**Hand-over after the visit to the rehabilitation clinics**

The clinics want a pair of lower limb rehabilitation exoskeletons: powered frames that walk a patient with paralysed legs, who balances on crutches. They will order 60 pairs a year.

**First machine:** for one patient who trains with it for weeks.
- He chooses standing, walking or sitting himself, without a helper.
- If power fails, he must sink slowly.
- When the normal charge is spent, he needs 15 minutes more to reach a chair.
- He wears size 43 trainers, supplied with it.

**Second machine:** shared by several patients a day.
- The therapist controls it, steadies the patient from behind, and sets leg lengths and hip width without tools.
- If power fails, the knees must hold and the hips stay free.
- Hips are up to 400 mm wide. Patients keep their own shoes on, 93 mm across the heel.

**Both machines**
- Wearer: up to 100 kg, 1.60 to 1.85 m tall.
- Hips bend 90° forward and 15° back; knees go from straight to 100° and never past straight.
- At the start of rising from a chair, with joints at 90°, each hip and knee gives 80 N m briefly and 30 N m continuously. Joint speed: 120°/s.
- Mass: 23 kg each, 46 kg the pair.
- Three hours' walking on a charge, at a mean 240 W for the pair. Supply no higher than the 48 V class.
- Each machine passes a 700 mm doorway at its widest setting.
- Dry indoor floors. A helper can reach a stop control. Safety is assessed to IEC 80601-2-78.

**The maker** is a small machine and sheet-metal shop for medical equipment. It can run one aluminium mould for this product and no steel moulds. Two fitters assemble everything with hand tools and an arbor press.

---

**1. What the legs must carry**

- One foot can take the whole wearer: 100 kg × 9.81 = 981 N.
- With that load 120 mm ahead of the ankle, the ankle stop sees 981 × 0.12 = 118 N m.
- Hip to knee and knee to ankle are each about a quarter of body height, so 400 to 463 mm.
- Energy: 240 W × 3 h = 720 Wh for the pair.

**2. Two kinds of drive, because power failure means opposite things**

One common drive would save parts. But the first machine must resist when dead, and the second machine's hips must swing freely.

*First machine.* A 24 V gear motor (79:1) turns a 15-tooth pinion on a 60-tooth bevel gear, 316:1 in all. A relay shorts the dead motor, and the high ratio turns that into drag. I estimate 18°/s under 90 N m, still to be tested.

*Second machine.* A 48 V motor turns a 3 mm lead ball screw directly. The nut pushes a crank through two links. At 90° the ratio is 66:1 at the hip and 79:1 at the knee, so a dead hip can be swung. Each knee motor has a 2 N m spring-applied brake. The brake itself holds at least 2 × 52.6 = 105 N m, with the knee fully bent, where the ratio is lowest.

**3. Motors along the limbs, for the doorway**

The first machine's gear motor is 152 mm long. Set across the hip, outside the bearing, it would make the machine 2 × (182 + 11 + 152) = 690 mm wide, with 5 mm to spare each side. Laid along the limb behind a bevel pair, it gives about 500 mm. The second machine's screws also lie lengthwise, beside the pelvis and along the thigh. It is widest over the knee boards' covers: 2 × (250 + 23 + 30) = 606 mm.

**4. Torque from motor to joint**

| Joint at 90° | Working | Continuous | Peak |
|---|---|---|---|
| First, all four | 12 and 35 N m × 4, less gear loss | 45 N m | 125 N m |
| Second, hip | 0.7 and 2 N m × 66 × 0.73 | 33 N m | 96 N m |
| Second, knee | 0.7 and 2 N m × 79 × 0.73 | 40 N m | 115 N m |

The 0.73 is the efficiency of screw, guides and pivots. The crank's leverage changes with angle: the hip's peak falls to about 55 N m at 20° back.

The weak link is the screw's thrust bearing. At motor peak the screw pushes 2π × 2 × 0.85 / 0.003 = 3.6 kN, against a static rating of 2.8 kN. It must give way to a set rated at least 105 / 25 = 4.2 kN static each way, which carries the hips' 80 N m, the motor's peak and the knee brake's 105 N m at 25 mm leverage. Its larger seat in motor flange and housing has to be worked out, and adds some weight.

**5. The first machine: one drive unit, four times**

Apart from its stop arc and cable fittings, the same unit serves both hips and both knees, with the output disc at its top. The knee's unit therefore rides on the shank. Its hub runs in one crossed-roller ring, 60 × 76 × 8 mm, which takes tilting as well as radial load. The pinion is held by a needle bearing on each side of its teeth, so the gearhead carries no side load.

Steel stops limit the travel. At 125 N m the lug meets its arc at about 41 mm radius with 3.1 kN. Rubber buffers touch about a degree earlier.

The limbs are 50 × 10 mm bars of 6061-T6. Through the two adjusting slots, 125 N m gives 125,000 / 3,210 = 39 MPa. A 55 × 12 mm bent band joins the hips behind the pelvis.

**6. Leg lengths: screws for one patient, pins for many**

The first machine is set once, so each bar is clamped steplessly by four M6 screws. Slot ends keep the bar captive. Four screws at every change would fail the second machine's rule of no tools. There, sprung pins drop into holes at 10 mm pitch. Hip width slides on two 20 mm rods and locks the same way, at 11.5 mm pitch.

The second machine's shank strut is a tempered 42CrMo4 tube, 19.8 mm outside and 12 mm inside. Through an index hole and the guide slot, 118 N m gives about 118,000 / 440 = 270 MPa. That is the yield point of 6061-T6, so that alloy loses.

**7. Feet**

Powered ankles would add two motors a machine. Sprung ankles with ±10° of travel lift the toe instead.

- First machine: a 6 mm 7075-T6 plate replaces the trainer's footbed, and a steel stirrup carries it.
- Second machine: a 6 mm sole plate lies under the patient's own shoe. The heel cup is 95 mm wide inside, for the 93 mm heel.

**8. Power, control and cables**

- First machine: a backpack holds a 25.9 V, 10.4 Ah battery, a 2 Ah reserve and the controller. A wrist remote selects the mode. One cable runs to each hip unit and a second from there to the knee, with slack for the longest thigh.
- Second machine: two 46.8 V, 5 Ah packs slide on to the torso case. The therapist has a corded handset and a handle on the back.
- Both: a red stop button, a fuse for each battery, and a resistor that burns what the motors return.
- The second machine's hip boards sit in the torso and its knee boards on the knee housings. Spare cable is stored in the torso for larger settings. The clip that holds the cable on the thigh opens and shuts by hand: a screwed one would need a key at each change of thigh length.

**9. How it is made**

- **Mould:** the first machine's drive cover gets the one aluminium tool, since one shape is used 240 times a year.
- **Printed resin:** the second machine's nine cover, cap and shell shapes, and the first's control panel.
- **Vacuum forming:** the backpack shell.
- **Laser, with bending where needed:** bars, band, panels, links and stops.
- **Milling:** chassis, housings, hip blocks and cranks. Cranks are cut from tempered steel.
- **Turning:** hubs, motor flanges and cans.
- **Laser-cut cloth and foam, sewn or glued:** straps and pads.
- **Bought:** motors, gears, ball screws, bearings, brakes, encoders, batteries, buckles and shoes.

**10. Assembly and service**

1. Press in bearings; fit hubs and stops. In the second machine, join screw, links and crank, then close the housing round them.
2. Fit gears, then motors, brakes and encoders.
3. Fit boards and leads; close the drives' covers.
4. Build ankles and feet; slide in the bars and struts and fit the screws that keep them captive.
5. Join the legs to pelvis or torso and plug in their leads; add harness and batteries.
6. Sweep every joint at both extreme lengths.

For service, each of the second machine's motor cans lifts off with its stator after two side screws, once covers and any brake are off. The bearings and screw stay in place.

**11. Check against the brief**

| Target | Verdict |
|---|---|
| Wearer 1.60 to 1.85 m | Met: thighs 370–490 mm on both; shanks 360–480 and 380–480 mm |
| Wearer 100 kg | Missed on the first machine for those with hips too broad for its frame; strength to be tested on both whole machines |
| Joint travel | Met: hips at least 104° forward and 20° back; knees 0 to at least 112°, the last 1 to 2° before straight against the stops' rubber |
| 30 N m continuous at 90° | Met: 33 N m at the weakest joint |
| 80 N m peak at 90° | Met on the first machine and the second's knees. Missed at the second's hips: 80 N m needs 3.0 kN on bearings rated 2.8 kN static |
| 120°/s | Drives rated 135 and 150°/s; to be tested |
| Power failure | To be tested: slow sinking, free hips and locked knees. With the knee fully bent, its thrust bearings reach their 2.8 kN at 2.8 × 25 = 70 N m, before the brake slips |
| 23 kg each, 46 kg the pair | Missed: estimate 52 kg the pair. No cheap change takes off 6 kg: would the clinics accept this weight, or pay for lighter frames and drives? |
| Three hours | To be tested: holds only if the first machine averages under 90 W and the second under 156 W. New batteries hold 737 Wh for the 720 Wh needed, which leaves nothing for ageing: larger ones, which add weight, have to be worked out |
| 15 minutes' reserve | Met up to 200 W: 52 Wh / 0.25 h |
| 48 V class | Met: 25.9 and 46.8 V nominal |
| 700 mm doorway | Met: about 500 and 606 mm, the second with its abduction pins locked; with its legs swung out 16° it wouldn't pass |
| Hips to 400 mm, second machine | Met: about 415 mm between the cables that pass inside the hip motors, 2 × (250 - 38 - 3.5) |
| No tools, second machine | Met: sprung pins set hip width, thigh and shank length, and the thigh's cable clip opens by hand |
| Shoes | Met: size 43 trainers are bought in; the heel cup leaves 1 mm each side of a 93 mm heel |
| Control by patient or therapist | To be tested: wrist remote on the first machine; handset and handle on the second |
| Stop control | Met: on the backpack's side and on top of the torso case |
| Dry indoor floors | Grip of the trainers and of the second machine's treads to be tested |
| Two fitters, 60 pairs a year | Not shown yet: parts are screwed, pressed, riveted, glued or sewn, but the hours must be measured on a first pair |
| IEC 80601-2-78 | To be tested |

Other weak spots: the first machine's hips are fixed, with about 340 mm between the uprights, which shuts out broad wearers, some of them under 100 kg. This stays open: wider pelvic bands must be drawn, for which the doorway leaves room. How wide are the patients' hips? The second's hip needs an estimated 35 N m to hold its own leg straight out, just over its continuous rating. A 100 kg wearer's leg, about 16 kg centred 0.4 m from the hip, adds 16 × 9.81 × 0.4 = 63 N m. Together that is 98 N m, above even the hip's 96 N m peak. So the controller must raise a hip past 45° only while the sensors in that foot's sole feel the floor, a rule still to be programmed: a lifted straight leg then needs at most 98 × sin 45° = 69 N m.

To the clinics: the model that follows still has the weaker thrust bearings. They hold up the release of the second machine; the first doesn't need the change. Larger batteries and your answers on weight and hip width are needed before we release either.

design.py (build123d, millimetres) builds the pieces and their assembly, and ends with product, the parts list, where each made piece names the folder of its shop programs. Its other words: bodies: what moves as one, the first standing still; joins: how the copies of a body hold; joints: a tree, each at 0 in the pose drawn; stops: copies that meet at the end of a range; loops: pins that close a linkage; couples: gears, screws, belts and cables; springs: their two ends; cables: drawn only; order: each copy with the way it comes from, and how far; show: about six seconds of the product at work; stands: false if it is held, hung or bolted down; carries: the load of its use; yearly: how many are made in a year; spec: the ratings, loads, sizes and flows of such a product; drives: what moves each axis; balances: it walks, flies, swims or balances; tolerances: datums, sizes and fits that matter, by piece. Part 1 of 6:

FILE: design.py
"""Two lower-limb rehabilitation exoskeletons, side by side: a ReWalk (left) and an Ekso (right)."""

import math
from collections import defaultdict, namedtuple
from functools import cache

from build123d import *


SIDES = {"right": -1, "left": 1}
PITCH = {3: 0.5, 4: 0.7, 5: 0.8, 6: 1}  # ISO metric coarse
CLEARANCE = {3: 3.4, 4: 4.5, 5: 5.5, 6: 6.6}  # ISO 273 medium
SINK = 2.24  # ISO 10642 head over thread diameter
BOARD_T, BOARD_HOLE, BOARD_EDGE = 1.6, 3.2, 4
STANDOFF, EAR_T, WASHER_T, MAGNET_SEAT, SEAT_GRIP = 5, 8, 1, 6.1, 0.02  # a bearing seat in aluminium is bored N7
WEBBING_W, WEBBING_T, CABLE_D = 50, 3, 7
PLUG_WAY = 13  # passes the XT30 and MR30 plugs of a finished lead; its sleeve is split, and goes in afterwards
TAPE_T, HOOK_L = 1, 100  # hook and loop tape: a lap of 50 x 100 holds 500 N
LAYER = WEBBING_T + 2 * TAPE_T
DOWEL_GRIP = 0.03  # a hole that holds a dowel pin is reamed so much under size
LEAD_IN, STOP_GAP = 0.5, 0.05  # chamfer of a seat or a shaft's end; air at a metal stop when its joint is at the end of its range
MAGNET_T, MAGNET_LEDGE = 3, 4.5  # an encoder's magnet sits on the step down to this bore
MAIN_BOARD, RESISTOR, RESISTOR_SCREWS = (110, 100), (70, 18, 10), [(-28, 0), (28, 0)]
MAIN_SOCKETS = {"battery": (38, 39), "near link": (10, -43), "far link": (34, -43), "resistor": (-46, -26), "stop": (22, 45), "switch": (12, 45),
                "charger": (0, 45), "handset": (-15, 45)}
WEARER_KG = 100

# ---- ReWalk. In a drive unit z is the joint's axis, pointing outward, and the unit hangs along -y.
RW_HIP_HALF, RW_CANT = 182, 6
RW_THIGH, RW_SHANK, RW_ANKLE_HEIGHT = 440, 405, 108
RW_THIGH_RANGE, RW_SHANK_RANGE = (370, 490), (360, 480)
RW_HIP_RANGE, RW_KNEE_RANGE, ANKLE_SWING = (-34, 104), (0, 112), 10
RW_POSE = 5
BAR_W, BAR_T, BAR_END_D, BAR_BEND, BAR_BEND_R = 50, 10, 76, 55, 45
BAR_TOP, BAR_SLOT_W = 55, 8  # the bar's upper end below the joint, at the shortest setting
UPRIGHT_H, UPRIGHT_TOP_W = 302, 40
HUB_PCD, HUB_SCREWS, HUB_PILOT, HUB_FLANGE_D, HUB_POST = 50, 8, 30, 66, 46
HUB_FACE = -2  # its screws end flush with the bevel gear, 2.5 under the pinion's hood
ROLLER_BORE, ROLLER_OD, ROLLER_W, ROLLER_Z = 60, 76, 8, 3  # slim crossed-roller ring
RING_D, RING_PCD, RING_TOP = 94, 85, ROLLER_Z + ROLLER_W
RING_SCREW_ANGLES = (60, 120, 200, 245, 295, 340)
CLAMP_DISC_T, STOP_DISC_T, STOP_LUG_W, STOP_LUG_R, STOP_LUG_ANGLE = 5.2, 4.8, 10, 46, 11
STOP_ARC_D, STOP_ARC_W, STOP_ARC_T, STOP_PIN_D, STOP_PIN_ANGLES = (71, 97), 92, 5, 5, (222, 318)
BUFFER_D, BUFFER_H, BUFFER_R, BUFFER_PROUD = 6, 4.5, 40.5, 0.8
STOP_MIDDLE, STOP_HALF = {"hip": 34, "knee": 56}, {"hip": 71, "knee": 56}  # steel meets steel when the knee is straight
UNIT_PLAN = (104, 78, -302, 52, 34, 12)  # width at top and bottom, lower and upper end, corner radii
CHASSIS_Z, DECK_Z, RIB_TOP, BOSS_TOP, GROOVE_Z = 10, 15, 26, 19, 11.5
YOKE_Z, YOKE_SPAN, YOKE_GAP, GROOVE_END = 3, (-135, 10), 75, 4 - BAR_TOP  # the yoke lies behind the hub and the leg strap
COVER_H, COVER_CROWN, COVER_WALL, LABEL_DEPTH = 50, 26, 2.5, 0.4
COVER_SCREW_Y, COVER_SCREW_Z = (-110, -215), 21
NOTCH_Y, NOTCH_Z, NOTCH_W, GROMMET_Z, GROMMET_D, RIB_END = -80, 22, 11, 38, 12.7, -29
GROMMET_X = (10, 0)  # the lower one lies beside the board's converter
OUTLET_Y = -260  # the lead to the knee leaves the hip unit's rear wall, out of the knee unit's sweep at any thigh length
BEVEL_MODULE, CROWN_TEETH, PINION_TEETH, BEVEL_FACE, BEVEL_SHIFT = 1.5, 60, 15, 12, 0.4
MOTOR_Z, MOTOR_FACE, MOTOR_PCD, MOTOR_SHAFT, MOTOR_SHAFT_L = 39, 66, 35, 10, 26
BRACKET_T, BRACKET_SCREW_X, NEEDLE_BORE, NEEDLE_OD, NEEDLE_W = 16, 31, 17, 23, 12
NOSE_D, NOSE_OD, NOSE_W, HOOD_END, HOOD_DOWELS = 8, 12, 10, 44, [(-19.5, 1), (19.5, 1)]  # the pinion's second bearing
NEEDLE_SEAT, NOSE_SEAT = NEEDLE_OD - 0.04, NOSE_OD - 0.03
SENSOR_ARM_Z, SENSOR_ARM_T = 58, 1.5
CLAMP_FACE, CLAMP_SPAN, CLAMP_W = -3, (-250, -59), 64
CLAMP_X, CLAMP_Y = 12, (-190, -235)
CLAMP_SCREWS = [(side * CLAMP_X, y) for side in (-1, 1) for y in CLAMP_Y]
SIGHT_D, SIGHT_HOLES = 3.5, [(x, y) for x in (-5, 5) for y in (-158, -166, -174)]  # the bar is seen through them
HOLDER_Y, HOLDER_W, HOLDER_L, HOLDER_T, HOLDER_PAD_T = -105, 36, 92, 4, 6
HOLDER_SCREWS, HOLDER_LAND = [(x, y) for x in (-10, 10) for y in (-38.5, 38.5)], 2.6  # the strap is squeezed to the lands' height
STRAP_PEG, STRAP_PEGS = 8, (-12, 12)  # two pegs through the strap keep it from creeping
LEG_STRAP_W, LEG_STRAP_R, STRAP_DROOP = 60, 18, 25
SHANK_LOOP_HALF, SHANK_LOOP_AHEAD = 53, 7  # clear of the thigh bracket when the knee is fully bent
RIVET_D, RIVET_HOLE, RIVET_SPAN = 4, 4.1, (-14, 14)
RW_BOARD, RW_BOARD_Y = (64, 78), -258
RW_SOCKETS = {"in": (0, -21.5), "out": (0, -8), "motor": (-6, 15), "motor encoder": (17, 31), "joint encoder": (25, 22), "sole": (15, -34)}
CUFF_AT, CUFF_H, CUFF_T, CUFF_SPACER, CUFF_SCREW = 100, 60, 5, 6, 8
BAND_Z, BAND_H, BAND_T, BAND_BACK, BAND_R, BAND_DIP = 135, 55, 12, 158, 70, 65  # opposed hip torques of 45 N m twist it by 1.5 degrees
BAND_SCREWS = [(u, v) for u in (-15, 15) for v in (-13, 13)]  # up and across the upright
BAND_SPARE = [(u, 3 * v) for u, v in BAND_SCREWS if v < 0]  # one pitch further forward, for a deeper pelvis
CHEST_Z, CHEST_HALF, WAIST_Z, CHEST_SLOT, SHOULDER_HOOK, TAIL_W = 240, 55, 112, 8, 70, 25
ANKLE_BLOCK_T, ANKLE_POCKET, ANKLE_PAD_T = 15, 10, 3
ANKLE_PIN, ANKLE_PIN_BORE, ANKLE_WASHER_D, PIVOT_WASHER_T = 12, 6.4, 28, 1.6  # an M6 bolt through a hardened sleeve ties the fork
STIRRUP_T, STIRRUP_R, STIRRUP_CRANK, STIRRUP_CRANK_AT = 5, 10, 15, (20, 46)  # cranked outward, clear of the ankle bone
ANKLE_SCREWS, ANKLE_DOWEL = [(-11, 45), (11, 45)], (0, 45)
RW_SPRING_X, RW_SPRING_SEAT, RW_SPRING_D, RW_SPRING_WIRE, RW_SPRING_L = 26, 4, 13, 2, 43
RW_SPRING_COILS, RW_SPRING_FREE, RW_SPRING_ROOM = 14, 53.5, 13.6  # 8.7 N/mm; 230 to 580 MPa from stop to stop
SHOE_SOLE, SHOE_INSET, FOOTBED, FOOTPLATE_T, LINER_T = 22, 34, 8, 6, 2  # the plate lies in the place of the shoe's own footbed
FOOTPLATE_SCREWS = [(-27, 18), (27, 18), (-11, 0), (11, 0)]  # forward, and outward from the foot's middle
SHOE_ROWS = [(-72, 16, 82), (-64, 31, 88), (-45, 42, 84), (-10, 44, 70), (30, 45, 76), (65, 46, 68), (105, 49, 50),
             (145, 49, 38), (180, 42, 32), (205, 29, 25), (218, 12, 15)]  # along, half width, height
PACK_PLAN, PACK_H, PACK_CROWN, PACK_WALL, PANEL_T, PACK_RIM = (210, 240, -180, 190, 75, 85), 78, 50, 2, 4, 4.3
PACK_AT, PACK_LEAN, SHOULDER_X, SHOULDER_RIVETS, PAD_T = (0, 180, -38), 3, 66, 150, 5
TAIL_RIVETS, HANDLE_RIVETS, PACK_HANDLE_TOP = (-155, -135), [(-24, 172), (24, 172)], 238
PACK_BOARD_Y, MAIN_BATTERY_Y, RESERVE_Y, PACK_RESISTOR = -114, 8, 114, (-88, -65)
MAIN_BATTERY, RESERVE_BATTERY = (140, 135, 42), (105, 60, 24)
BUTTON_D, BUTTON_HOLE, BUTTON_PANEL, BUTTON_DEPTH = 16, 16.2, 3, 28
CONTROL_FACE, CONTROL_Z, CONTROL_W, CONTROL_D, SWITCH_SUNK, BOND_LINE, REMOTE_STRAP_T = 123, 32, 32, 12, 2.5, 0.2, 1.5
CONTROLS = {"stop": -102, "switch": -72, "charger": -51}  # up the pack's side

# ---- Ekso. In a drive z is the joint's axis, x points to the ball screw and y along it to the motor.
EK_AT, EK_TURN = (648, 112), 14
EK_HIP_HALF, EK_WIDTH_TRAVEL = 215, (-12, 35)
EK_THIGH, EK_SHANK = 420, 470
EK_THIGH_RANGE, EK_SHANK_RANGE = (370, 490), (380, 480)
EK_ABDUCTION, EK_ROTATION = (-4, 16), (-5, 30)
EK_POSE = {"right": {"hip": 3, "knee": 11}, "left": {"hip": 43, "knee": 81}}
ANKLE_REST = -8  # the springs hold the toe up
Drive = namedtuple("Drive", "offset crank link pin_angle tilt head range cover skirt")
DRIVES = {"hip": Drive(50, 35, 75, 15, 7, 124, (-20, 135), 78, 40), "knee": Drive(62, 44, 125, 34, 6, 180, (0, 130), 131, 24)}
EK_MOTOR_TORQUE, SEATED = (0.7, 2), 90  # rated and peak N m; the drives are rated for rising from a chair
SCREW_EFFICIENCY, GUIDE_EFFICIENCY = 0.85, 0.86  # the second is what shoes, link pins and pivot leave
CRANK_HALF, CAVITY_HALF, HOUSING_HALF, BOSS_HALF, HEAD_HALF = 12, 16.5, 23, 28, 26
STOP_PAD_W, STOP_PAD_L, STOP_PAD_PROUD = 7, 7, 1  # a shoe squeezes its pad by so much, then meets the flat end of its guide
LINK_T, LINK_PIN, LINK_BUSH, SHOE_W, SHOE_L, SHOE_T = 4, 8, 10, 15, 30, 4
GUIDE_LINER_T, GUIDE_LINER_L = 1.5, 112  # greased bronze runs on hard steel, with 10 to 15 MPa in rising from a chair
PIVOT_BORE, PIVOT_OD, PIVOT_W, PIVOT_BALL, PIVOT_BALL_W = 15, 26, 9, 22, 12  # spherical plain bearing GE 15 C, ISO 12240-1
PIVOT_SEAT, SENSOR_PCD = 18, 36
SCREW_D, SCREW_LEAD, SCREW_END, JOURNAL, TAIL, NUT_NOSE, CARRIER_H = 12, 3, -149, 8, 6, 18, 15
NUT_NOSE_L, NUT_PLATE, NUT_PLATE_T, NUT_FLOAT = 16, 23, 4, 0.25  # the nut floats sideways in its carrier: no side load reaches the screw
THRUST_OD, THRUST_Z, CAN_FLOOR, RETAINER_T = 22, -18, 10, 5  # two rows take the thrust each way
CAN_D, CAN_H, CAN_SPIGOT, CAN_LEAD_Z = 54, 60, 28, 51
CAN_BORE, CAN_FOOT, CAN_LOCK_Z = 47, 2, 6.5  # the can lifts off its flange with the stator, once two screws in its side are out
CAN_SCREWS = [(x, y) for x in (-18, 18) for y in (-7, 7)]
STATOR_D, STATOR_BORE, STATOR_Z, STACK, WINDING, ROTOR_BORE = 50, 35, 21, 24, 3, 26
JOURNAL_END = STATOR_Z + STACK + 4
CAP_Z, CAP_TOP, BRAKE_PCD, BRAKE_H, ENCODER_PCD, KEY_Z = 56, 62, 42, 35, 24, 24
SHROUD_D, SHROUD_WALL, SHROUD_RIB_PITCH, SHROUD_SCREWS = 62, 2.5, 9, [(-7, -7), (7, -7)]
ARM_PAD, ARM_T, ABDUCTION_Z, ABDUCTION_INSET = 83, 12, 12, 24
ARM_SCREWS = [(u, v) for u in (-11, 11) for v in (-20, 20)]
STUB_D, STUB_BUSH_OD, STUB_BUSH_W, STUB_STOP_R, STUB_STOP_D, BUSH_LEDGE = 20, 23, 10, 17, 5, 2
STUB_FILLET, BUSH_SUNK = 2, 1.5  # the root of a tempered stub sees 330 MPa at the drive's peak
STUB_HEX, LOCK_LEVER_L, LOCK_STOP_R = 17, 64, 36  # the abduction lock
PLUNGER_D, PLUNGER_PIN, PLUNGER_WALL = 8, 5, 14  # M8x1 index plunger
BLOCK_Y, BLOCK_T, BLOCK_REACH = 95.2, 28, 111
BLOCK_COVER_SCREWS = [(-75, 28), (-33, 16)]
ROD_D, ROD_BORE, ROD_HALF, ROD_Z, ROD_LOCK = 20, 20.1, 158, (-1, 57), 30  # heights above the abduction axis; lock from the block's end
ROD_BUSH_OD, ROD_BUSHES, ROD_FLAT = 22, {"Long rod bush": (35, 45), "Short rod bush": (0, 25)}, 1  # from the block's end, and length
HIP_ARM_L, THIGH_STUB, THIGH_BLOCK_END, THIGH_BLOCK_HALF = 62, 40, 170, 16
STRUT_W, STRUT_T, STRUT_TOP, STRUT_END, STRUT_SCREWS = 24, 20, 122, 338, (135, 158)
SOCKET_TOP, SOCKET_LOCK, SOCKET_STOP, INDEX_PITCH, INDEX_DEPTH = 195, 165, 180, 10, 5.5
THIGH_CUFF_X, THIGH_CUFF_Y, THIGH_CUFF_SCREW, THIGH_CUFF_SPACER, THIGH_CUFF_T = -28, -146, 14, 8, 5
THIGH_CUFF_FRONT, THIGH_CUFF_KNEE, THIGH_CUFF_TURN, THIGH_CUFF_TIP, THIGH_CUFF_R = -104, 110, 20, 44, 85  # open on the inner side, for thighs to 220 across
KNEE_ARM_L, KNEE_STUB, TUBE_D, TUBE_END, CROSS_PIN, JUNCTION_Y = 55, 30, 28, 245, 5, -42
CRANK_COVER_T, CRANK_REBATE = 1, 2  # a flush cover on each face keeps fingers out of the hollow knee crank
COLLAR_H, SHIN_AT, SHIN_R, SHIN_INSET, SHIN_T = 30, 118, 60, 88, 7
SHELL_H, SHELL_T, SHELL_FLAT, SHIN_PAD_T, SHELL_SCREWS = 150, 3, 24, 10, [(y, z) for y in (-6, 6) for z in (-9, 9)]
SHIN_H, SHIN_CLAMP_HALF, SHIN_SLIT, SHIN_SCREWS = 32, 18, 6.6, [(-8, -21), (8, -21)]
SHANK_ROD_D, SHANK_ROD_BORE, SHANK_GUIDE_DEPTH = 19.8, 12, 2.5
SHANK_ROD_TOP, LEVER_TOP, LEVER_SOCKET_D, LEVER_SOCKET, LEVER_HALF = 285, 62, 19.86, 24, 14  # above the ankle
ANKLE_HALF, ANKLE_PLATE_T, ANKLE_DROP, EK_ANKLE_PIN, TAIL_L, TAIL_D = 13, 4, 74, 10, 42, 12
ANKLE_TOP = 40
ANKLE_OUTLINE = [(-25, 30, 8), (-25, -ANKLE_DROP, 3), (72, -ANKLE_DROP, 3), (72, -20, 30), (66, ANKLE_TOP, 8), (27, ANKLE_TOP, 4), (18, 30, 7)]
ANKLE_PLATE_SCREWS, SOLE_SCREWS = [(-12, -66), (18, -66), (65, -20)], (8, 65)
EK_SPRING_X, EK_SPRING_ARM, EK_SPRING_D, EK_SPRING_WIRE, EK_SPRING_L = 42, (-22, -14), 25, 3, 44  # the pair gives 0.65 N m a degree
EK_SPRING_COILS, EK_SPRING_FREE, SPRING_GUIDE = 7.5, 52.5, 16  # 10.3 N/mm; 20 to 410 MPa from stop to stop
SOLE_T, TREAD_T, INSOLE_T, SOLE_INSET, TOE_AT, TOE_RISE, TOE_R = 6, 6, 5, 70, 140, 9, 150
HEEL_END, HEEL_HALF, HEEL_R, WAIST_HALF, BALL_HALF, HEEL_CUP_T = -80, 50.5, 41, 45, 55, 3  # 95 inside the cup, for a shoe that is 93 across its heel
SOLE_SENSORS, SOLE_SENSOR_D = (-35, 120), 19
BINDING_AT, BINDING_W, BINDING_T, BINDING_HALF, BINDING_H, BINDING_R, BINDING_SCREW_Y = 68, 70, 2, 53, 97, 24, 30
BINDING_STRIP_T, LADDER_W, LADDER_T, LADDER_RIVET, BUCKLE_X, BUCKLE_FLOOR = 2, 20, 3, 45, 12, 5.5
RAIL_X, RAIL_T, RAIL_Y, RAIL_Z, SKIN_T = 60, 6, (94, 144), (-10, 470), 3
FRONT_SCREW_Z = (38, 230, 435)  # behind hip belt, vest and shoulder straps
ANCHOR_HALF, ANCHOR_SCREWS, CLINCH_HOLE = 90, [(x, z) for x in (-48, 48) for z in (-10, 10)], 5.4
STERNUM_Z, STERNUM_BUCKLE = 232, 38
VEST_Z, SHOULDER_END, TAIL_T, TAIL_SPARE = 205, (-4, 120), 2, 130  # with its tail a shoulder strap is set from 480 to 810
BACK_PANELS = {"back plate": (-10, 185, (5, 55, 110, 170)), "vent panel": (185, 275, (195, 262)), "top panel": (275, 470, (300, 340, 400, 455))}
RESISTOR_Z = 269
BATTERY_Z, BATTERY_L, BATTERY_W, BATTERY_T = 318, 256, 77, 46
BATTERY_STUDS, BATTERY_LIFT, LATCH_Y, LATCH_D, LATCH_TRAVEL = [(0, -100), (0, 100)], 12, 120, 6, 5
DOCK_H, DOCK_T, DOCK_SCREW_X = 18, 16, 15
DOCK_Y = -(BATTERY_L + DOCK_H) / 2
EK_BOARD, KNEE_BOARD_AT, HIP_BOARD_AT = (52, 100), (28, 88), (29, 165)
COVER_LEAD_X, COVER_LEAD_Z, COVER_LOOP = 13, 11, (38, 18)
EK_MAIN_BOARD_Z, BOARD_COVER_SCREW = 300, 56
HATCH_Z, HANDSET_Z, HATCH_H, HANDSET_H, HANDLE_POST, HANDLE_T = 400, 452, 22, 22, 45, 12
HANDLE_SCREWS, HATCH_SCREWS = [(x, z) for x in (-72, 72) for z in (322, 418)], [(-30, 365), (30, 365)]
CAP_SCREW_Y, RAIL_CABLE_Z, CORD_HOLE, BRAKE_LEAD_Z = 130, (122, 141), (43, 136), 82
RAIL_WAY, LEAD_WAY, RAIL_CLIP = 15, 9, (122, 100)
EK_SOCKETS = {"link": (-11.5, 33), "motor": (11.5, 33), "motor encoder": (0, 42.5), "hall": (0, 30), "brake": (21, -18), "joint encoder": (-8, -45), "sole": (8, -45)}


# ---------------------------------------------------------------- features that many pieces share
ALONG_X, ALONG_Y = Plane.YZ, Plane.ZX  # places on them are (y, z) and (z, x)
CENTRE = [(0, 0)]
Blank = namedtuple("Blank", "flat thickness bends start", defaults=((), Location()))
Bend = namedtuple("Bend", "start angle radius slant", defaults=(0,))  # inner radius; slant: of its line, from square across the blank


def polar(radius, angle):
    return radius * math.cos(math.radians(angle)), radius * math.sin(math.radians(angle))


def bolt_circle(diameter, count, first=0):
    return [polar(diameter / 2, first + 360 * k / count) for k in range(count)]


def swung(angle, *corners):
    """The corners turned about the origin."""
    c, s = polar(1, angle)
    return [(x * c - y * s, x * s + y * c, *rest) for x, y, *rest in corners]


def both_sides(*corners):
    """The corners, then their mirror image in x."""
    return [*corners, *[(-x, *rest) for x, *rest in reversed(corners)]]


def tight(size):
    return round(size - DOWEL_GRIP, 2)


def board_holes(size, at=(0, 0)):
    return [(at[0] + i * (size[0] / 2 - BOARD_EDGE), at[1] + j * (size[1] / 2 - BOARD_EDGE)) for i in (-1, 1) for j in (-1, 1)]


def rounding(before, corner, after):
    """Start, middle and end of the arc that rounds a corner, and the angle by which it turns left."""
    point, radius = Vector(corner[:2]), corner[2] if len(corner) > 2 else 0
    into, out = (point - Vector(before[:2])).normalized(), (Vector(after[:2]) - point).normalized()
    turn = math.atan2(into.cross(out).Z, into.dot(out))
    reach = radius * abs(math.tan(turn / 2))
    middle = point + (out - into).normalized() * radius * (1 / math.cos(turn / 2) - 1) if radius else point
    return point - into * reach, middle, point + out * reach, math.degrees(turn)


def outline(*corners):
    """A sketch through corners (x, y) or (x, y, radius)."""
    arcs = [rounding(corners[k - 1], corner, corners[(k + 1) % len(corners)]) for k, corner in enumerate(corners)]
    with BuildSketch() as sketch:
        with BuildLine():
            for k, (start, middle, end, _) in enumerate(arcs):
                if (start - arcs[k - 1][2]).length > 1e-6:
                    Line(arcs[k - 1][2], start)
                if (end - start).length > 1e-6:
                    ThreePointArc(start, middle, end)
        make_face()
    return sketch.sketch


def oblong(x0, x1, y0, y1, radius=0):
    return outline((x0, y0, radius), (x1, y0, radius), (x1, y1, radius), (x0, y1, radius))


def slot(start, end, width):
    with BuildSketch() as sketch:
        SlotCenterPoint((Vector(start) + Vector(end)) / 2, end, width)
    return sketch.sketch


def arc_slot(radius, middle, sweep, width):
    with BuildSketch() as sketch:
        SlotArc(Edge.make_three_point_arc(*[polar(radius, middle + k * sweep / 2) for k in (-1, 0, 1)]), width)
    return sketch.sketch


def pierced(flat, *openings):
    """The sketch less openings: other sketches, or (diameter, places)."""
    with BuildSketch() as sketch:
        add(flat)
        for opening in openings:
            if isinstance(opening, tuple):
                with Locations(*opening[1]):
                    Circle(opening[0] / 2, mode=Mode.SUBTRACT)
            else:
                add(opening, mode=Mode.SUBTRACT)
    return sketch.sketch


def pad(sketch, z0, z1, plane=Plane.XY, mode=Mode.ADD):
    extrude(plane.offset(min(z0, z1)) * sketch, amount=abs(z1 - z0), dir=plane.z_dir, mode=mode)


def pocket(sketch, z0, z1, plane=Plane.XY):
    pad(sketch, z0, z1, plane, Mode.SUBTRACT)


def boss(diameter, z0, z1, at=CENTRE, plane=Plane.XY, mode=Mode.ADD):
    with Locations(*[plane.location * Pos(x, y, (z0 + z1) / 2) for x, y in at]):
        Cylinder(diameter / 2, abs(z1 - z0), mode=mode)


def hole(diameter, z0, z1, at=CENTRE, plane=Plane.XY):
    boss(diameter, z0, z1, at, plane, Mode.SUBTRACT)


def blind_thread(size, mouth, end, at=CENTRE, plane=Plane.XY):
    hole(size, mouth, end, at, plane)
    hole(size - PITCH[size], mouth, end + math.copysign(2 * PITCH[size], end - mouth), at, plane)


def countersunk(size, mouth, end, at=CENTRE, plane=Plane.XY):
    hole(CLEARANCE[size], mouth, end, at, plane)
    cone(SINK * size, 2, mouth, end, at, plane, Mode.SUBTRACT)


def cone(wide, narrow, base, toward, at=CENTRE, plane=Plane.XY, mode=Mode.ADD):
    """A cone of 90 degrees between two diameters."""
    with Locations(*[plane.location * Pos(x, y, base) * Rot(180 * (toward < base), 0, 0) for x, y in at]):
        Cone(wide / 2, narrow / 2, (wide - narrow) / 2, align=(Align.CENTER, Align.CENTER, Align.MIN), mode=mode)


def chamfered_hole(diameter, mouth, end, at=CENTRE, plane=Plane.XY):
    hole(diameter, mouth, end, at, plane)
    cone(diameter + 2 * LEAD_IN, diameter - 2 * LEAD_IN, mouth, end, at, plane, Mode.SUBTRACT)


def chamfered_boss(diameter, root, end, at=CENTRE, plane=Plane.XY):
    edge = end - math.copysign(LEAD_IN, end - root)
    boss(diameter, root, edge, at, plane)
    cone(diameter, diameter - 2 * LEAD_IN, edge, end, at, plane)


def spin(profile, mode=Mode.ADD):
    """Revolves corners (radius, z) about z."""
    revolve(Plane.XZ * outline(*profile), Axis.Z, mode=mode)


def root_fillet(piece, diameter, root, plane=Plane.XY):
    """Rounds the corner between a stub and the face that it stands on."""
    circles = piece.edges().filter_by(GeomType.CIRCLE)
    fillet([edge for edge in circles if abs(2 * edge.radius - diameter) + (edge.arc_center - plane.offset(root).origin).length < 0.01], STUB_FILLET)


def turned(profile):
    with BuildPart() as piece:
        spin(profile)
    return piece.part


def ring(bore, outside, z0, z1):
    return turned([(bore / 2, z0), (outside / 2, z0), (outside / 2, z1), (bore / 2, z1)])


def bush(bore, outside, length):
    """A plain bush, chamfered inside and outside."""
    r, big, edge = bore / 2, outside / 2, 0.3
    return turned([(r + edge, 0), (big - edge, 0), (big, edge), (big, length - edge), (big - edge, length), (r + edge, length), (r, length - edge), (r, edge)])


def plan_corners(plan, inset=0.0, wall=0.0):
    top, bottom, y0, y1, r_top, r_bottom = plan
    shrink = 1 - (inset - wall) / min(top, bottom, y1 - y0)
    return both_sides((bottom / 2 - inset, y0 + inset, r_bottom * shrink - wall), (top / 2 - inset, y1 - inset, r_top * shrink - wall))


def pillow(plan, z0, height, crown, wall=0.0):
    """A crowned body over a plan, with draft all round; with a wall, the room inside it."""
    rise = [(0, 0), (0.2, 0.012), (0.4, 0.035), (0.6, 0.09), (0.77, 0.21), (0.9, 0.42), (0.97, 0.69), (1, 1)]
    sections = [Pos(0, 0, z0 + up * (height - wall)) * outline(*plan_corners(plan, wall + lean * (crown - wall), wall)) for up, lean in rise]
    return Solid.make_loft([section.wire() for section in sections])


def k_factor(radius, thickness):
    return 0.38 if radius <= thickness else 0.43 if radius <= 3 * thickness else 0.5


def allowance(angle, radius, thickness):
    return math.radians(abs(angle)) * (radius + k_factor(radius, thickness) * thickness)


def bend_line(bend):
    return Pos(bend.start, 0) * Rot(0, 0, bend.slant)


def bend_axis(bend, thickness):
    return thickness + bend.radius if bend.angle > 0 else -bend.radius


def past_bend(bend, thickness):
    """Where the flat lies beyond a bend."""
    axis, zone = bend_axis(bend, thickness), allowance(bend.angle, bend.radius, thickness)
    return bend_line(bend) * Pos(0, 0, axis) * Rot(0, -bend.angle, 0) * Pos(-zone, 0, -axis) * bend_line(bend).inverse()


def fold(blank, layer=None):
    """Adds a flat blank to the piece, leg by leg and bend by bend along its x. layer: two heights over its underside, for what lies on the blank."""
    frame, rest, far, t = blank.start, blank.flat, 2000, blank.thickness
    low, high = layer or (0, t)
    for bend in blank.bends:
        line, zone = bend_line(bend), allowance(bend.angle, bend.radius, t)
        for face in (rest & line * oblong(-far, 0, -far, far)).faces():
            pad(face, low, high, Plane(frame))
        span = (line.inverse() * (rest & line * oblong(0, zone, -far, far))).bounding_box()
        axis = Axis((0, 0, bend_axis(bend, t)), (0, -bend.angle, 0))
        revolve(frame * line * ALONG_X.location * oblong(span.min.Y, span.max.Y, low, high), axis.located(frame * line), abs(bend.angle))
        frame, rest = frame * past_bend(bend, t), rest & line * oblong(zone, far, -far, far)
    for face in rest.faces():
        pad(face, low, high, Plane(frame))


def folded(blank, layer=None):
    with BuildPart() as piece:
        fold(blank, layer)
    return piece.part


def strip(path, width, thickness):
    """The blank of a band that stands along z and whose middle follows corners (x, y, radius)."""
    last, run, bends = Vector(path[0]), 0, []
    for before, corner, after in zip(path, path[1:], path[2:]):
        start, _, end, angle = rounding(before, corner, after)
        run += (start - last).length
        bends.append(Bend(run, angle, corner[2] - thickness / 2))
        run, last = run + allowance(angle, bends[-1].radius, thickness), end
    way = (Vector(path[1][:2]) - Vector(path[0])).normalized()
    left = Vector(-way.Y, way.X)
    start = Plane(Vector(path[0]) - left * thickness / 2, x_dir=way, z_dir=left).location
    return Blank(oblong(0, run + (Vector(path[-1]) - last).length, -width / 2, width / 2, 3), thickness, bends, start)


def strap_loop(x0, x1, y0, y1, radius, width=WEBBING_W, spare=0):
    """A strap with these outside sizes, whose outer end lies on its side y0. Its spare length lies inside, round so many corners."""
    half, step, inner = WEBBING_T / 2, LAYER, radius - LAYER
    x0, x1, y0, y1 = x0 + half, x1 - half, y0 + half, y1 - half
    left, right, top = x0 + step, x1 - step, y1 - step
    tail = [(right, y0 + 2 * step, inner), (right, top, inner), (left, top, inner), (left, y0 + step, inner)][4 - spare:]
    start = {0: (x0 + radius, y0 + step), 1: (left, top - inner), 2: (right - inner, top), 4: (left + radius, y0 + 2 * step)}[spare]
    return strip([start, *tail, (x1, y0 + step, radius), (x1, y1, radius), (x0, y1, radius), (x0, y0, radius), (x1 - radius - 2, y0)], width, WEBBING_T)


def course(bends, thickness, y):
    """The corners of a line along a band, from y on: it runs square through each slanted bend."""
    corners = [(0, y)]
    for bend in (bend for bend in bends if bend.slant):
        x, (along, aside) = bend.start - y * math.tan(math.radians(bend.slant)), polar(allowance(bend.angle, bend.radius, thickness), bend.slant)
        corners += [(x, y), (x + along, y + aside)]
        y += aside
    return corners


def ribbon(bends, thickness, length, width):
    lower, upper = (course(bends, thickness, side * width / 2) for side in (-1, 1))
    return outline(*lower, (length, lower[-1][1]), (length, upper[-1][1]), *reversed(upper))


def tape(strap, start, end, width, upper=False):
    """Tape that is sewn along a strap's underside, or its upper side. It ends on a straight, and follows the bends between."""
    frame, bends, t, y = strap.start, [], strap.thickness, 0
    for bend in strap.bends:
        (along, aside), lean = polar(allowance(bend.angle, bend.radius, t), bend.slant), math.tan(math.radians(bend.slant))
        aslant = 1 + abs(lean) * width / 2
        near, far, y = bend.start - y * lean - aslant, bend.start - y * lean + along + aslant, y + aside
        if far <= start:
            frame = frame * past_bend(bend, t)
        elif (near + far) / 2 < end:
            bends, start, end = [*bends, bend], min(start, near), max(end, far)
        else:
            end = min(end, near)
    return folded(Blank(ribbon(strap.bends, t, length_of(strap), width) & oblong(start, end, -2 * width, 2 * width), t, bends, frame), (t, t + TAPE_T) if upper else (-TAPE_T, 0))


def punched(blank, diameter, *spots):
    """The blank with holes that come to lie at these places of the folded piece."""
    frame, start, holes, t = blank.start, 0, [], blank.thickness
    for bend in [*blank.bends, Bend(2000, 1, 1)]:
        on_flat = [(frame.inverse() * Pos(spot)).position for spot in spots]
        holes += [(p.X, p.Y) for p in on_flat if start < p.X < bend.start and abs(p.Z - t / 2) < 0.6 * t]
        frame, start = frame * past_bend(bend, t), bend.start + allowance(bend.angle, bend.radius, t)
    return blank._replace(flat=pierced(blank.flat, (diameter, holes)))


def length_of(blank):
    return blank.flat.bounding_box().max.X


def bare_board(size):
    with BuildPart() as board:
        pad(oblong(-size[0] / 2, size[0] / 2, -size[1] / 2, size[1] / 2), 0, BOARD_T)
        hole(BOARD_HOLE, 0, BOARD_T, board_holes(size))
    return board.part


# ---------------------------------------------------------------- standard parts
def hexagon(across_flats):
    return outline(*bolt_circle(across_flats / math.cos(math.radians(30)), 6))


def make_screw(kind, size, length):
    r, lead = size / 2, 0.1 * size
    cap, button = {3: 2.75, 4: 3.5, 5: 4.25, 6: 5}[size], {3: 2.85, 4: 3.8, 5: 4.75, 6: 5.25}[size]
    head = {"Cap": [(r, 0), (cap, 0), (cap, size - lead), (cap - lead, size), (0, size)],
            "Button": [(r, 0), (button, 0), (button, 0.08 * size), (0.75 * button, 0.36 * size), (0.42 * size, 0.55 * size), (0, 0.55 * size)],
            "Countersunk": [(r, r - SINK * r), (SINK * r, 0), (0, 0)],
            "Set": [(r, 0), (0, 0)]}[kind]
    key = {"Cap": {3: 2.5, 4: 3, 5: 4, 6: 5}, "Set": {3: 1.5, 4: 2, 5: 2.5, 6: 3}}.get(kind, {3: 2, 4: 2.5, 5: 3, 6: 4})[size]
    with BuildPart() as screw:
        spin([(0, -length), (r - lead, -length), (r, lead - length), *head])
        pocket(hexagon(key), head[-1][1] - 0.4 * size, head[-1][1])
    return screw.part


def make_dowel(size, length):
    r, lead = size / 2, 0.08 * size
    return turned([(0, 0), (r - lead, 0), (r, lead), (r, length - lead), (r - lead, length), (0, length)])


def make_rivet(grip):
    r = RIVET_D / 2
    head = [(r, 0), (1.75 * r, 0), (1.2 * r, 0.85 * r), (0, 1.2 * r)]
    return turned([*[(x, -grip - z) for x, z in reversed(head)], *head])


def make_large_washer():
    return ring(4.3, 12, 0, WASHER_T)


def make_magnet():
    return ring(0, 6, 0, MAGNET_T)


def make_encoder_magnet():
    return ring(0, 6, -MAGNET_T, 0)


def braking_resistor(screw_hole):
    with BuildPart() as resistor:
        pad(oblong(-RESISTOR[0] / 2, RESISTOR[0] / 2, -RESISTOR[1] / 2, RESISTOR[1] / 2, 2), 0, RESISTOR[2])
        hole(screw_hole, 0, RESISTOR[2], RESISTOR_SCREWS)
    return resistor.part


def make_rewalk_braking_resistor():
    return braking_resistor(CLEARANCE[4])


def make_ekso_braking_resistor():
    return braking_resistor(3)


def make_standoff():
    with BuildPart() as standoff:
        pad(hexagon(5.5), 0, STANDOFF)
        boss(3, -4, 0)
        hole(3, 0.4, STANDOFF)
    return standoff.part


def make_stop_button():
    r = BUTTON_D / 2
    return turned([(0, -9.5), (r, -9.5), (r, 0), (10, 0), (10, 5, 1), (6.5, 5), (6.5, 13), (15, 13, 1.5), (15, 27, 7), (0, 27)])


def make_stop_button_nut():
    return ring(BUTTON_D, 20, -BUTTON_PANEL - 4, -BUTTON_PANEL)


def make_stop_button_contacts():
    with BuildPart() as contacts:
        pad(oblong(-9.5, 9.5, -9.5, 9.5, 4), -BUTTON_DEPTH, -9.5)
    return contacts.part


def make_cable_tie():
    with BuildPart() as tie:
        boss(CABLE_D + 2, -1.25, 1.25)
        pad(oblong(-2.3, 2.3, 0, CABLE_D / 2 + 4), -1.25, 1.25)
        hole(CABLE_D, -2, 2)
    return tie.part


CLIP_REACH, CLIP_H, CLIP_T = 11.5, 4.7, 2.4


def make_cable_clip():
    """About its screw; the cable runs along y."""
    with BuildPart() as clip:
        pad(outline((-CLIP_REACH, -5), (5, -5, 4), (5, 5, 4), (-CLIP_REACH, 5)), 0, CLIP_T)
        pad(oblong(0, 2 * CLIP_H, -CLIP_REACH - CLIP_H, CLIP_H - CLIP_REACH, 4.5), -5, 5, ALONG_Y)
        hole(CABLE_D, -5, 5, [(CLIP_H, -CLIP_REACH)], ALONG_Y)
        hole(4.4, 0, CLIP_T)
    return clip.part


def make_hand_cable_clip():
    """The same with a hinged loop, which a thumb opens by its lip."""
    mouth = CLIP_H - CLIP_REACH
    with BuildPart() as clip:
        add(make_cable_clip())
        pad(oblong(CLIP_H + 0.7, CLIP_H + 7, mouth - 0.8, mouth + 1.4), -5, 5, ALONG_Y)
        pocket(oblong(CLIP_H + 0.4, CLIP_H + 0.7, mouth - 2, mouth + 1.4), -5, 5, ALONG_Y)
    return clip.part


def make_sole_sensor():
    return ring(0, SOLE_SENSOR_D, 0, INSOLE_T)


# ---------------------------------------------------------------- ReWalk: the drive unit, four alike
HUB_HOLES = bolt_circle(HUB_PCD, HUB_SCREWS, 180 / HUB_SCREWS)
RING_SCREWS = [polar(RING_PCD / 2, angle) for angle in RING_SCREW_ANGLES]
MOTOR_SCREWS = bolt_circle(MOTOR_PCD, 4, 45)
BRACKET_SCREWS = [(side * BRACKET_SCREW_X, BRACKET_T / 2 - MOTOR_FACE) for side in (-1, 1)]
BRACKET_DOWELS = [(side * 20, BRACKET_T / 2 - MOTOR_FACE) for side in (-1, 1)]
STOP_PINS, DECK_SCREWS, ARC_SCREWS = [polar(RING_PCD / 2, angle) for angle in STOP_PIN_ANGLES], RING_SCREWS[:2], RING_SCREWS[2:]
CROWN_BACK = RING_TOP + CLAMP_DISC_T + STOP_DISC_T
UNIT_TAPER = (UNIT_PLAN[0] - UNIT_PLAN[1]) / 2 / (UNIT_PLAN[3] - UNIT_PLAN[2])
BAR_FACE = GROOVE_Z - BAR_T


def unit_half_width(y):
    return UNIT_PLAN[1] / 2 + (y - UNIT_PLAN[2]) * UNIT_TAPER


RIB_TIE = unit_half_width(NOTCH_Y) - 11.5
COVER_SEATS = [Plane((side * (unit_half_width(y) - 0.17), y, COVER_SCREW_Z), z_dir=(side, -UNIT_TAPER, 0.03)) for side in (-1, 1) for y in COVER_SCREW_Y]
GROMMET_SEATS = [Plane((x, y - 1.2 * end, GROMMET_Z), z_dir=(0, end, 0.11)) for x, y, end in zip(GROMMET_X, UNIT_PLAN[2:4], (-1, 1))]
OUTLET_SEATS = {side: Plane((side * (unit_half_width(OUTLET_Y) - 1.2), OUTLET_Y, GROMMET_Z), z_dir=(side, -UNIT_TAPER, 0.11)) for side in (-1, 1)}


def make_rewalk_chassis():
    with BuildPart() as chassis:
        pad(outline(*plan_corners(UNIT_PLAN)), CHASSIS_Z, DECK_Z)
        low, high = YOKE_SPAN  # a yoke under the plate hands the bearing's tilting moment on to the ribs
        yoke = both_sides((YOKE_GAP / 2, GROOVE_END, 4), (YOKE_GAP / 2, low, 3), (unit_half_width(low), low, 3), (unit_half_width(high), high, 1))
        pad(pierced(outline(*yoke), (RING_D + 1, CENTRE)), YOKE_Z, CHASSIS_Z)
        for side in (-1, 1):  # ribs that stiffen the plate and take the cover's screws
            y0, (post_x, y1) = RIB_END, board_holes(RW_BOARD, (0, RW_BOARD_Y))[-1]
            lug = unit_half_width(y1) - post_x + 3.5  # its foot carries a corner of the board
            rib = (y0, 3, 2), (y0, 9, 2), (y1 + 3.5, 9, 3.2), (y1 + 3.5, lug, 3.2), (y1 - 3.5, lug, 3.2), (y1 - 3.5, 3, 2)
            pad(outline(*[(side * (unit_half_width(y) - inset), y, r) for y, inset, r in rib]), DECK_Z, RIB_TOP)
            y0, y1 = NOTCH_Y + 16, NOTCH_Y - 16  # higher over the cable's way
            pad(outline(*[(side * (unit_half_width(y) - inset), y, 2) for y, inset in ((y0, 3.8), (y0, 9), (y1, 9), (y1, 3.8))]), DECK_Z, RIB_TOP + 5)
        boss(11, DECK_Z, BOSS_TOP, CLAMP_SCREWS)
        boss(6.5, DECK_Z, RIB_TOP, board_holes(RW_BOARD, (0, RW_BOARD_Y)))
        hole(RING_D, CHASSIS_Z, RING_TOP)
        hole(ROLLER_OD - 5, CHASSIS_Z, DECK_Z)
        pocket(oblong(-BAR_W / 2 - 0.15, BAR_W / 2 + 0.15, UNIT_PLAN[2] - 10, GROOVE_END, 4), CHASSIS_Z, GROOVE_Z)
        countersunk(4, DECK_Z, CHASSIS_Z, DECK_SCREWS)
        hole(CLEARANCE[4], CHASSIS_Z, DECK_Z, ARC_SCREWS)
        countersunk(5, CHASSIS_Z, DECK_Z, BRACKET_SCREWS)
        hole(tight(STOP_PIN_D), CHASSIS_Z, DECK_Z, STOP_PINS)
        hole(4 + DOWEL_GRIP, CHASSIS_Z, DECK_Z, BRACKET_DOWELS)
        hole(6, CHASSIS_Z, BOSS_TOP, CLAMP_SCREWS)
        hole(PLUG_WAY, -RING_D, RING_D, [(NOTCH_Y, NOTCH_Z)], ALONG_X)
        for seat in COVER_SEATS:
            hole(3, -10, 0, plane=seat)
        blind_thread(3, RIB_TOP, RIB_TOP - 8, board_holes(RW_BOARD, (0, RW_BOARD_Y)))
    return chassis.part


BEARING_HOUSING_PROFILE = [(ROLLER_OD / 2 - 3, 1), (RING_D / 2 - 1, 1), (RING_D / 2 - 0.02, 2), (RING_D / 2 - 0.02, RING_TOP - 0.3),
                           (RING_D / 2 - 0.3, RING_TOP), (ROLLER_OD / 2 + 0.4, RING_TOP), ((ROLLER_OD - SEAT_GRIP) / 2, RING_TOP - 0.4),
                           ((ROLLER_OD - SEAT_GRIP) / 2, ROLLER_Z), (ROLLER_OD / 2 - 3, ROLLER_Z)]
HUB_PROFILE = [(MAGNET_LEDGE / 2, HUB_FACE), (HUB_FLANGE_D / 2, HUB_FACE), (HUB_FLANGE_D / 2, ROLLER_Z), (ROLLER_BORE / 2 + 0.01, ROLLER_Z), (ROLLER_BORE / 2 + 0.01, RING_TOP - 0.6),
               (ROLLER_BORE / 2 - 0.5, RING_TOP - 0.1), (HUB_PILOT / 2 - 0.02, RING_TOP - 0.1), (HUB_PILOT / 2 - 0.02, 27), (HUB_PILOT / 2 - 1, 28),
               (6, 28), (6, HUB_POST), (MAGNET_SEAT / 2, HUB_POST), (MAGNET_SEAT / 2, HUB_POST - MAGNET_T), (MAGNET_LEDGE / 2, HUB_POST - MAGNET_T)]
CLAMP_DISC_PROFILE = [(HUB_PILOT / 2 + 0.15, 0), (HUB_FLANGE_D / 2, 0), (HUB_FLANGE_D / 2, CLAMP_DISC_T), (HUB_PILOT / 2 + 0.15 + LEAD_IN, CLAMP_DISC_T),
                      (HUB_PILOT / 2 + 0.15, CLAMP_DISC_T - LEAD_IN)]


def make_rewalk_bearing_housing():
    with BuildPart() as housing:
        spin(BEARING_HOUSING_PROFILE)
        hole(4, 0, RING_TOP, RING_SCREWS)
    return housing.part


def make_rewalk_output_hub():
    with BuildPart() as hub:
        spin(HUB_PROFILE)
        hole(CLEARANCE[5], HUB_FACE, RING_TOP, HUB_HOLES)
    return hub.part


def make_crossed_roller_outer_ring():
    return ring(ROLLER_OD - 7, ROLLER_OD, 0, ROLLER_W)


def make_crossed_roller_inner_ring():
    return ring(ROLLER_BORE, ROLLER_BORE + 7, 0, ROLLER_W)


def make_rewalk_clamp_disc():
    with BuildPart() as disc:
        spin(CLAMP_DISC_PROFILE)
        hole(CLEARANCE[5], 0, CLAMP_DISC_T, HUB_HOLES)
    return disc.part


def rewalk_stop_disc_blank():
    with BuildSketch() as flat:
        Circle(HUB_FLANGE_D / 2)
        add(oblong(0, STOP_LUG_R, -STOP_LUG_W / 2, STOP_LUG_W / 2, 1), rotation=STOP_LUG_ANGLE)
        fillet([v for v in flat.vertices() if abs(math.hypot(v.X, v.Y) - HUB_FLANGE_D / 2) < 0.01 and v.Y > 0.1], 2)
    return Blank(pierced(flat.sketch, (HUB_PILOT + 0.3, CENTRE), (CLEARANCE[5], HUB_HOLES)), STOP_DISC_T)


def make_rewalk_stop_disc():
    """Ground on both faces: with the clamp disc it sets the bevel gear's mounting distance."""
    return folded(rewalk_stop_disc_blank())


STOP_FACE = -STOP_LUG_W / 2 - STOP_GAP
BUFFERS = {joint: both_sides(*swung(90 - half, (BUFFER_R, STOP_FACE + BUFFER_PROUD - BUFFER_D / 2))) for joint, half in STOP_HALF.items()}


def stop_arc_blank(joint):
    """Its ends lie flat against the lug, and take 3.1 kN at the drive's peak; a buffer in each meets the lug a degree earlier."""
    with BuildSketch() as flat:
        Circle(STOP_ARC_D[1] / 2)
        Rectangle(STOP_ARC_W, 2 * STOP_ARC_W, mode=Mode.INTERSECT)
    swept = outline(*both_sides(*swung(90 - STOP_HALF[joint], (0, STOP_FACE), (RING_D, STOP_FACE)), (RING_D, RING_D)))
    return Blank(pierced(flat.sketch, swept, (STOP_ARC_D[0], CENTRE), (BUFFER_D, BUFFERS[joint])), STOP_ARC_T)


def stop_arc(joint):
    with BuildPart() as arc:
        fold(stop_arc_blank(joint))
        countersunk(4, STOP_ARC_T, 0, ARC_SCREWS)
        hole(STOP_PIN_D + 0.1, 0, STOP_ARC_T, STOP_PINS)
    return arc.part


def make_rewalk_hip_stop():
    return stop_arc("hip")


def make_rewalk_knee_stop():
    return stop_arc("knee")


def make_rewalk_stop_buffer():
    return ring(0, BUFFER_D, 0, BUFFER_H)


def bevel_teeth(teeth, mate, shift, body):
    """A straight bevel gear whose cone's tip is the origin. body: its other corners, from the heel round to the toe."""
    cone, reach = math.atan2(teeth, mate), BEVEL_MODULE * math.hypot(teeth, mate) / 2
    pitch, pressure, toe = reach * math.tan(cone), math.radians(20), 1 - BEVEL_FACE / reach
    along, outward = Vector(math.sin(cone), 0, math.cos(cone)), Vector(math.cos(cone), 0, -math.sin(cone))
    root, tip = (shift - 1.25) * BEVEL_MODULE, (shift + 1) * BEVEL_MODULE
    thickness = BEVEL_MODULE * (math.pi / 2 + 2 * shift * math.tan(pressure)) - 0.08
    flank = []
    for height in (root - 0.4, *[root + (tip - root) * k / 4 for k in range(1, 5)]):
        roll = math.acos(min(pitch * math.cos(pressure) / (pitch + height), 1))
        half = thickness / 2 / pitch + math.tan(pressure) - pressure - math.tan(roll) + roll
        flank.append(((pitch + height) * math.cos(half) - pitch, (pitch + height) * math.sin(half)))
    heel = [along * reach + outward * u + Vector(0, v, 0) for u, v in flank + [(u, -v) for u, v in reversed(flank)]]
    sides = [[a, b, b * toe, a * toe] for a, b in zip(heel, heel[1:] + heel[:1])]
    tooth = Solid(Shell([Face(Wire.make_polygon(corners)) for corners in (heel, [corner * toe for corner in heel], *sides)]))
    foot = along * reach + outward * root
    spin([(foot.X * (toe - 0.005), foot.Z * (toe - 0.005)), (foot.X * 1.005, foot.Z * 1.005), *body])
    with PolarLocations(0, teeth):
        add(tooth)


def make_rewalk_bevel_gear():
    back = MOTOR_Z - CROWN_BACK
    with BuildPart() as gear:
        bevel_teeth(CROWN_TEETH, PINION_TEETH, -BEVEL_SHIFT, [(43, back), (HUB_PILOT / 2, back), (HUB_PILOT / 2, 11), (31, 11)])
        hole(5, 0, back, HUB_HOLES)
    return gear.part


def motor_shaft_section(diameter=MOTOR_SHAFT):
    with BuildSketch() as section:
        Circle(diameter / 2)
        add(oblong(diameter / 2 - 1, diameter, -diameter, diameter), mode=Mode.SUBTRACT)
    return section.sketch


def make_rewalk_bevel_pinion():
    nose = MOTOR_FACE - HOOD_END
    with BuildPart() as pinion:
        bevel_teeth(PINION_TEETH, CROWN_TEETH, BEVEL_SHIFT, [(NEEDLE_BORE / 2, 47), (NEEDLE_BORE / 2, MOTOR_FACE - 4), (0, MOTOR_FACE - 4), (0, nose),
                                                             (NOSE_D / 2 - 0.5, nose), (NOSE_D / 2, nose + 0.5), (NOSE_D / 2, 33.3)])
        pocket(motor_shaft_section(MOTOR_SHAFT + 0.03), MOTOR_FACE - MOTOR_SHAFT_L, MOTOR_FACE)
    return pinion.part


def make_needle_bearing():
    return ring(NEEDLE_BORE + 0.04, NEEDLE_OD, 0, NEEDLE_W)


def make_nose_needle_bearing():
    return ring(NOSE_D + 0.04, NOSE_OD, 0, NOSE_W)


def make_rewalk_gear_motor():
    with BuildPart() as motor:  # gearhead, motor and encoder, one behind the other
        spin([(0, 12), (MOTOR_SHAFT / 2 + 0.03, 12), (MOTOR_SHAFT / 2 + 0.03, -3), (NEEDLE_OD / 2 - 0.03, -3), (NEEDLE_OD / 2 - 0.03, 0),
              (21, 0), (21, 68), (20, 68), (20, 139), (15, 139), (15, 152), (0, 152)])
        hole(4, 0, 11, MOTOR_SCREWS)
    return motor.part

def make_rewalk_gear_motor_shaft():
    with BuildPart() as shaft:
        boss(MOTOR_SHAFT, -4, 11.9)
        pad(motor_shaft_section(), -MOTOR_SHAFT_L, -4)
    return shaft.part


def make_rewalk_motor_bracket():
    foot = DECK_Z - MOTOR_Z
    with BuildPart() as bracket:
        pad(outline(*both_sides((BRACKET_SCREW_X + 6, foot), (BRACKET_SCREW_X + 6, -6, 4), (25, 0, 8), (18, 19, 5))), -BRACKET_T, 0)
        hole(NEEDLE_SEAT, -BRACKET_T, 0)
        hole(CLEARANCE[4], -BRACKET_T, 0, MOTOR_SCREWS)
        hole(tight(4), -BRACKET_T, 0, HOOD_DOWELS)
        blind_thread(5, foot, foot + 12.5, [(-BRACKET_T / 2, x) for x, _ in BRACKET_SCREWS], ALONG_Y)
        hole(tight(4), foot, foot + 8, [(-BRACKET_T / 2, x) for x, _ in BRACKET_DOWELS], ALONG_Y)
    return bracket.part


def make_rewalk_pinion_hood():
    """Reaches over the pinion and carries its nose, so that the gearhead takes no side load."""
    with BuildPart() as hood:
        pad(outline(*both_sides((24.5, -4, 1), (24.5, 4, 8), (18, 19, 5))), -HOOD_END, -BRACKET_T)
        pad(outline(*both_sides((4, -8.5, 5), (16, -4), (16, 0))), -HOOD_END, NOSE_W - HOOD_END)
        pocket(slot((0, -20), (0, 0), 28), NOSE_W - HOOD_END, -BRACKET_T)
        hole(NOSE_SEAT, -HOOD_END, -BRACKET_T)
        hole(CLEARANCE[4], -HOOD_END, -BRACKET_T, MOTOR_SCREWS[:2])
        hole(4 + DOWEL_GRIP, -HOOD_END, -BRACKET_T, HOOD_DOWELS)
    return hood.part


def rewalk_sensor_arm_blank():
    face, drop = HOOD_END - MOTOR_FACE + SENSOR_ARM_T / 2, SENSOR_ARM_Z - MOTOR_Z - MOTOR_SCREWS[0][1]
    arm = strip([(12, SENSOR_ARM_T / 2), (face, SENSOR_ARM_T / 2, 1.5 * SENSOR_ARM_T), (face, -drop - 5)], 36, SENSOR_ARM_T)
    end, x = length_of(arm), MOTOR_SCREWS[0][0]
    return arm._replace(flat=pierced(arm.flat, (CLEARANCE[4], [(end - 5, -x), (end - 5, x)]), oblong(end - 3, end + 5, -7, 7, 2),
                                     (CLEARANCE[3], [(12, -8), (12, 8)])))


def make_rewalk_sensor_arm():
    return folded(rewalk_sensor_arm_blank())


def make_rewalk_joint_encoder():
    with BuildPart() as encoder:
        boss(22, HUB_POST + 1, SENSOR_ARM_Z)
        hole(3, SENSOR_ARM_Z - 6, SENSOR_ARM_Z, bolt_circle(16, 2))
    return encoder.part


def make_rewalk_drive_board():
    return bare_board(RW_BOARD)


@cache
def cover_bodies():
    """The drive cover's outside, its room, and the two cable notches in its rim."""
    notch = outline(*both_sides((NOTCH_W / 2 + 0.6, DECK_Z - 1), (NOTCH_W / 2, DECK_Z + NOTCH_W, 3)))
    with BuildPart() as notches:
        for side in (-1, 1):
            pad(Pos(NOTCH_Y, 0) * notch, side * (unit_half_width(NOTCH_Y) - 4), side * UNIT_PLAN[0], ALONG_X)
    return pillow(UNIT_PLAN, DECK_Z, COVER_H, COVER_CROWN), pillow(UNIT_PLAN, DECK_Z, COVER_H, COVER_CROWN, COVER_WALL), notches.part


def cover_panel():
    """The raised shield on the crown, with the label's recess."""
    shield = pierced(outline(*both_sides((5, -112, 4), (18, -82, 30), (19, 14, 14))), slot((0, -15), (0, -65), 22))
    return extrude(Plane.XY.offset(DECK_Z + COVER_H) * shield, amount=LABEL_DEPTH, dir=(0, 0, 1), taper=60, mode=Mode.PRIVATE)


def make_rewalk_drive_cover():
    (outside, room, notches), shield = cover_bodies(), cover_panel()
    with BuildPart() as cover:
        add([outside, shield])
        add([room, notches], mode=Mode.SUBTRACT)
        for seat in COVER_SEATS:
            hole(CLEARANCE[3], -5, 1, plane=seat)
        for seat in [*GROMMET_SEATS, *OUTLET_SEATS.values()]:
            hole(GROMMET_D, -5, 2, plane=seat)
    return cover.part
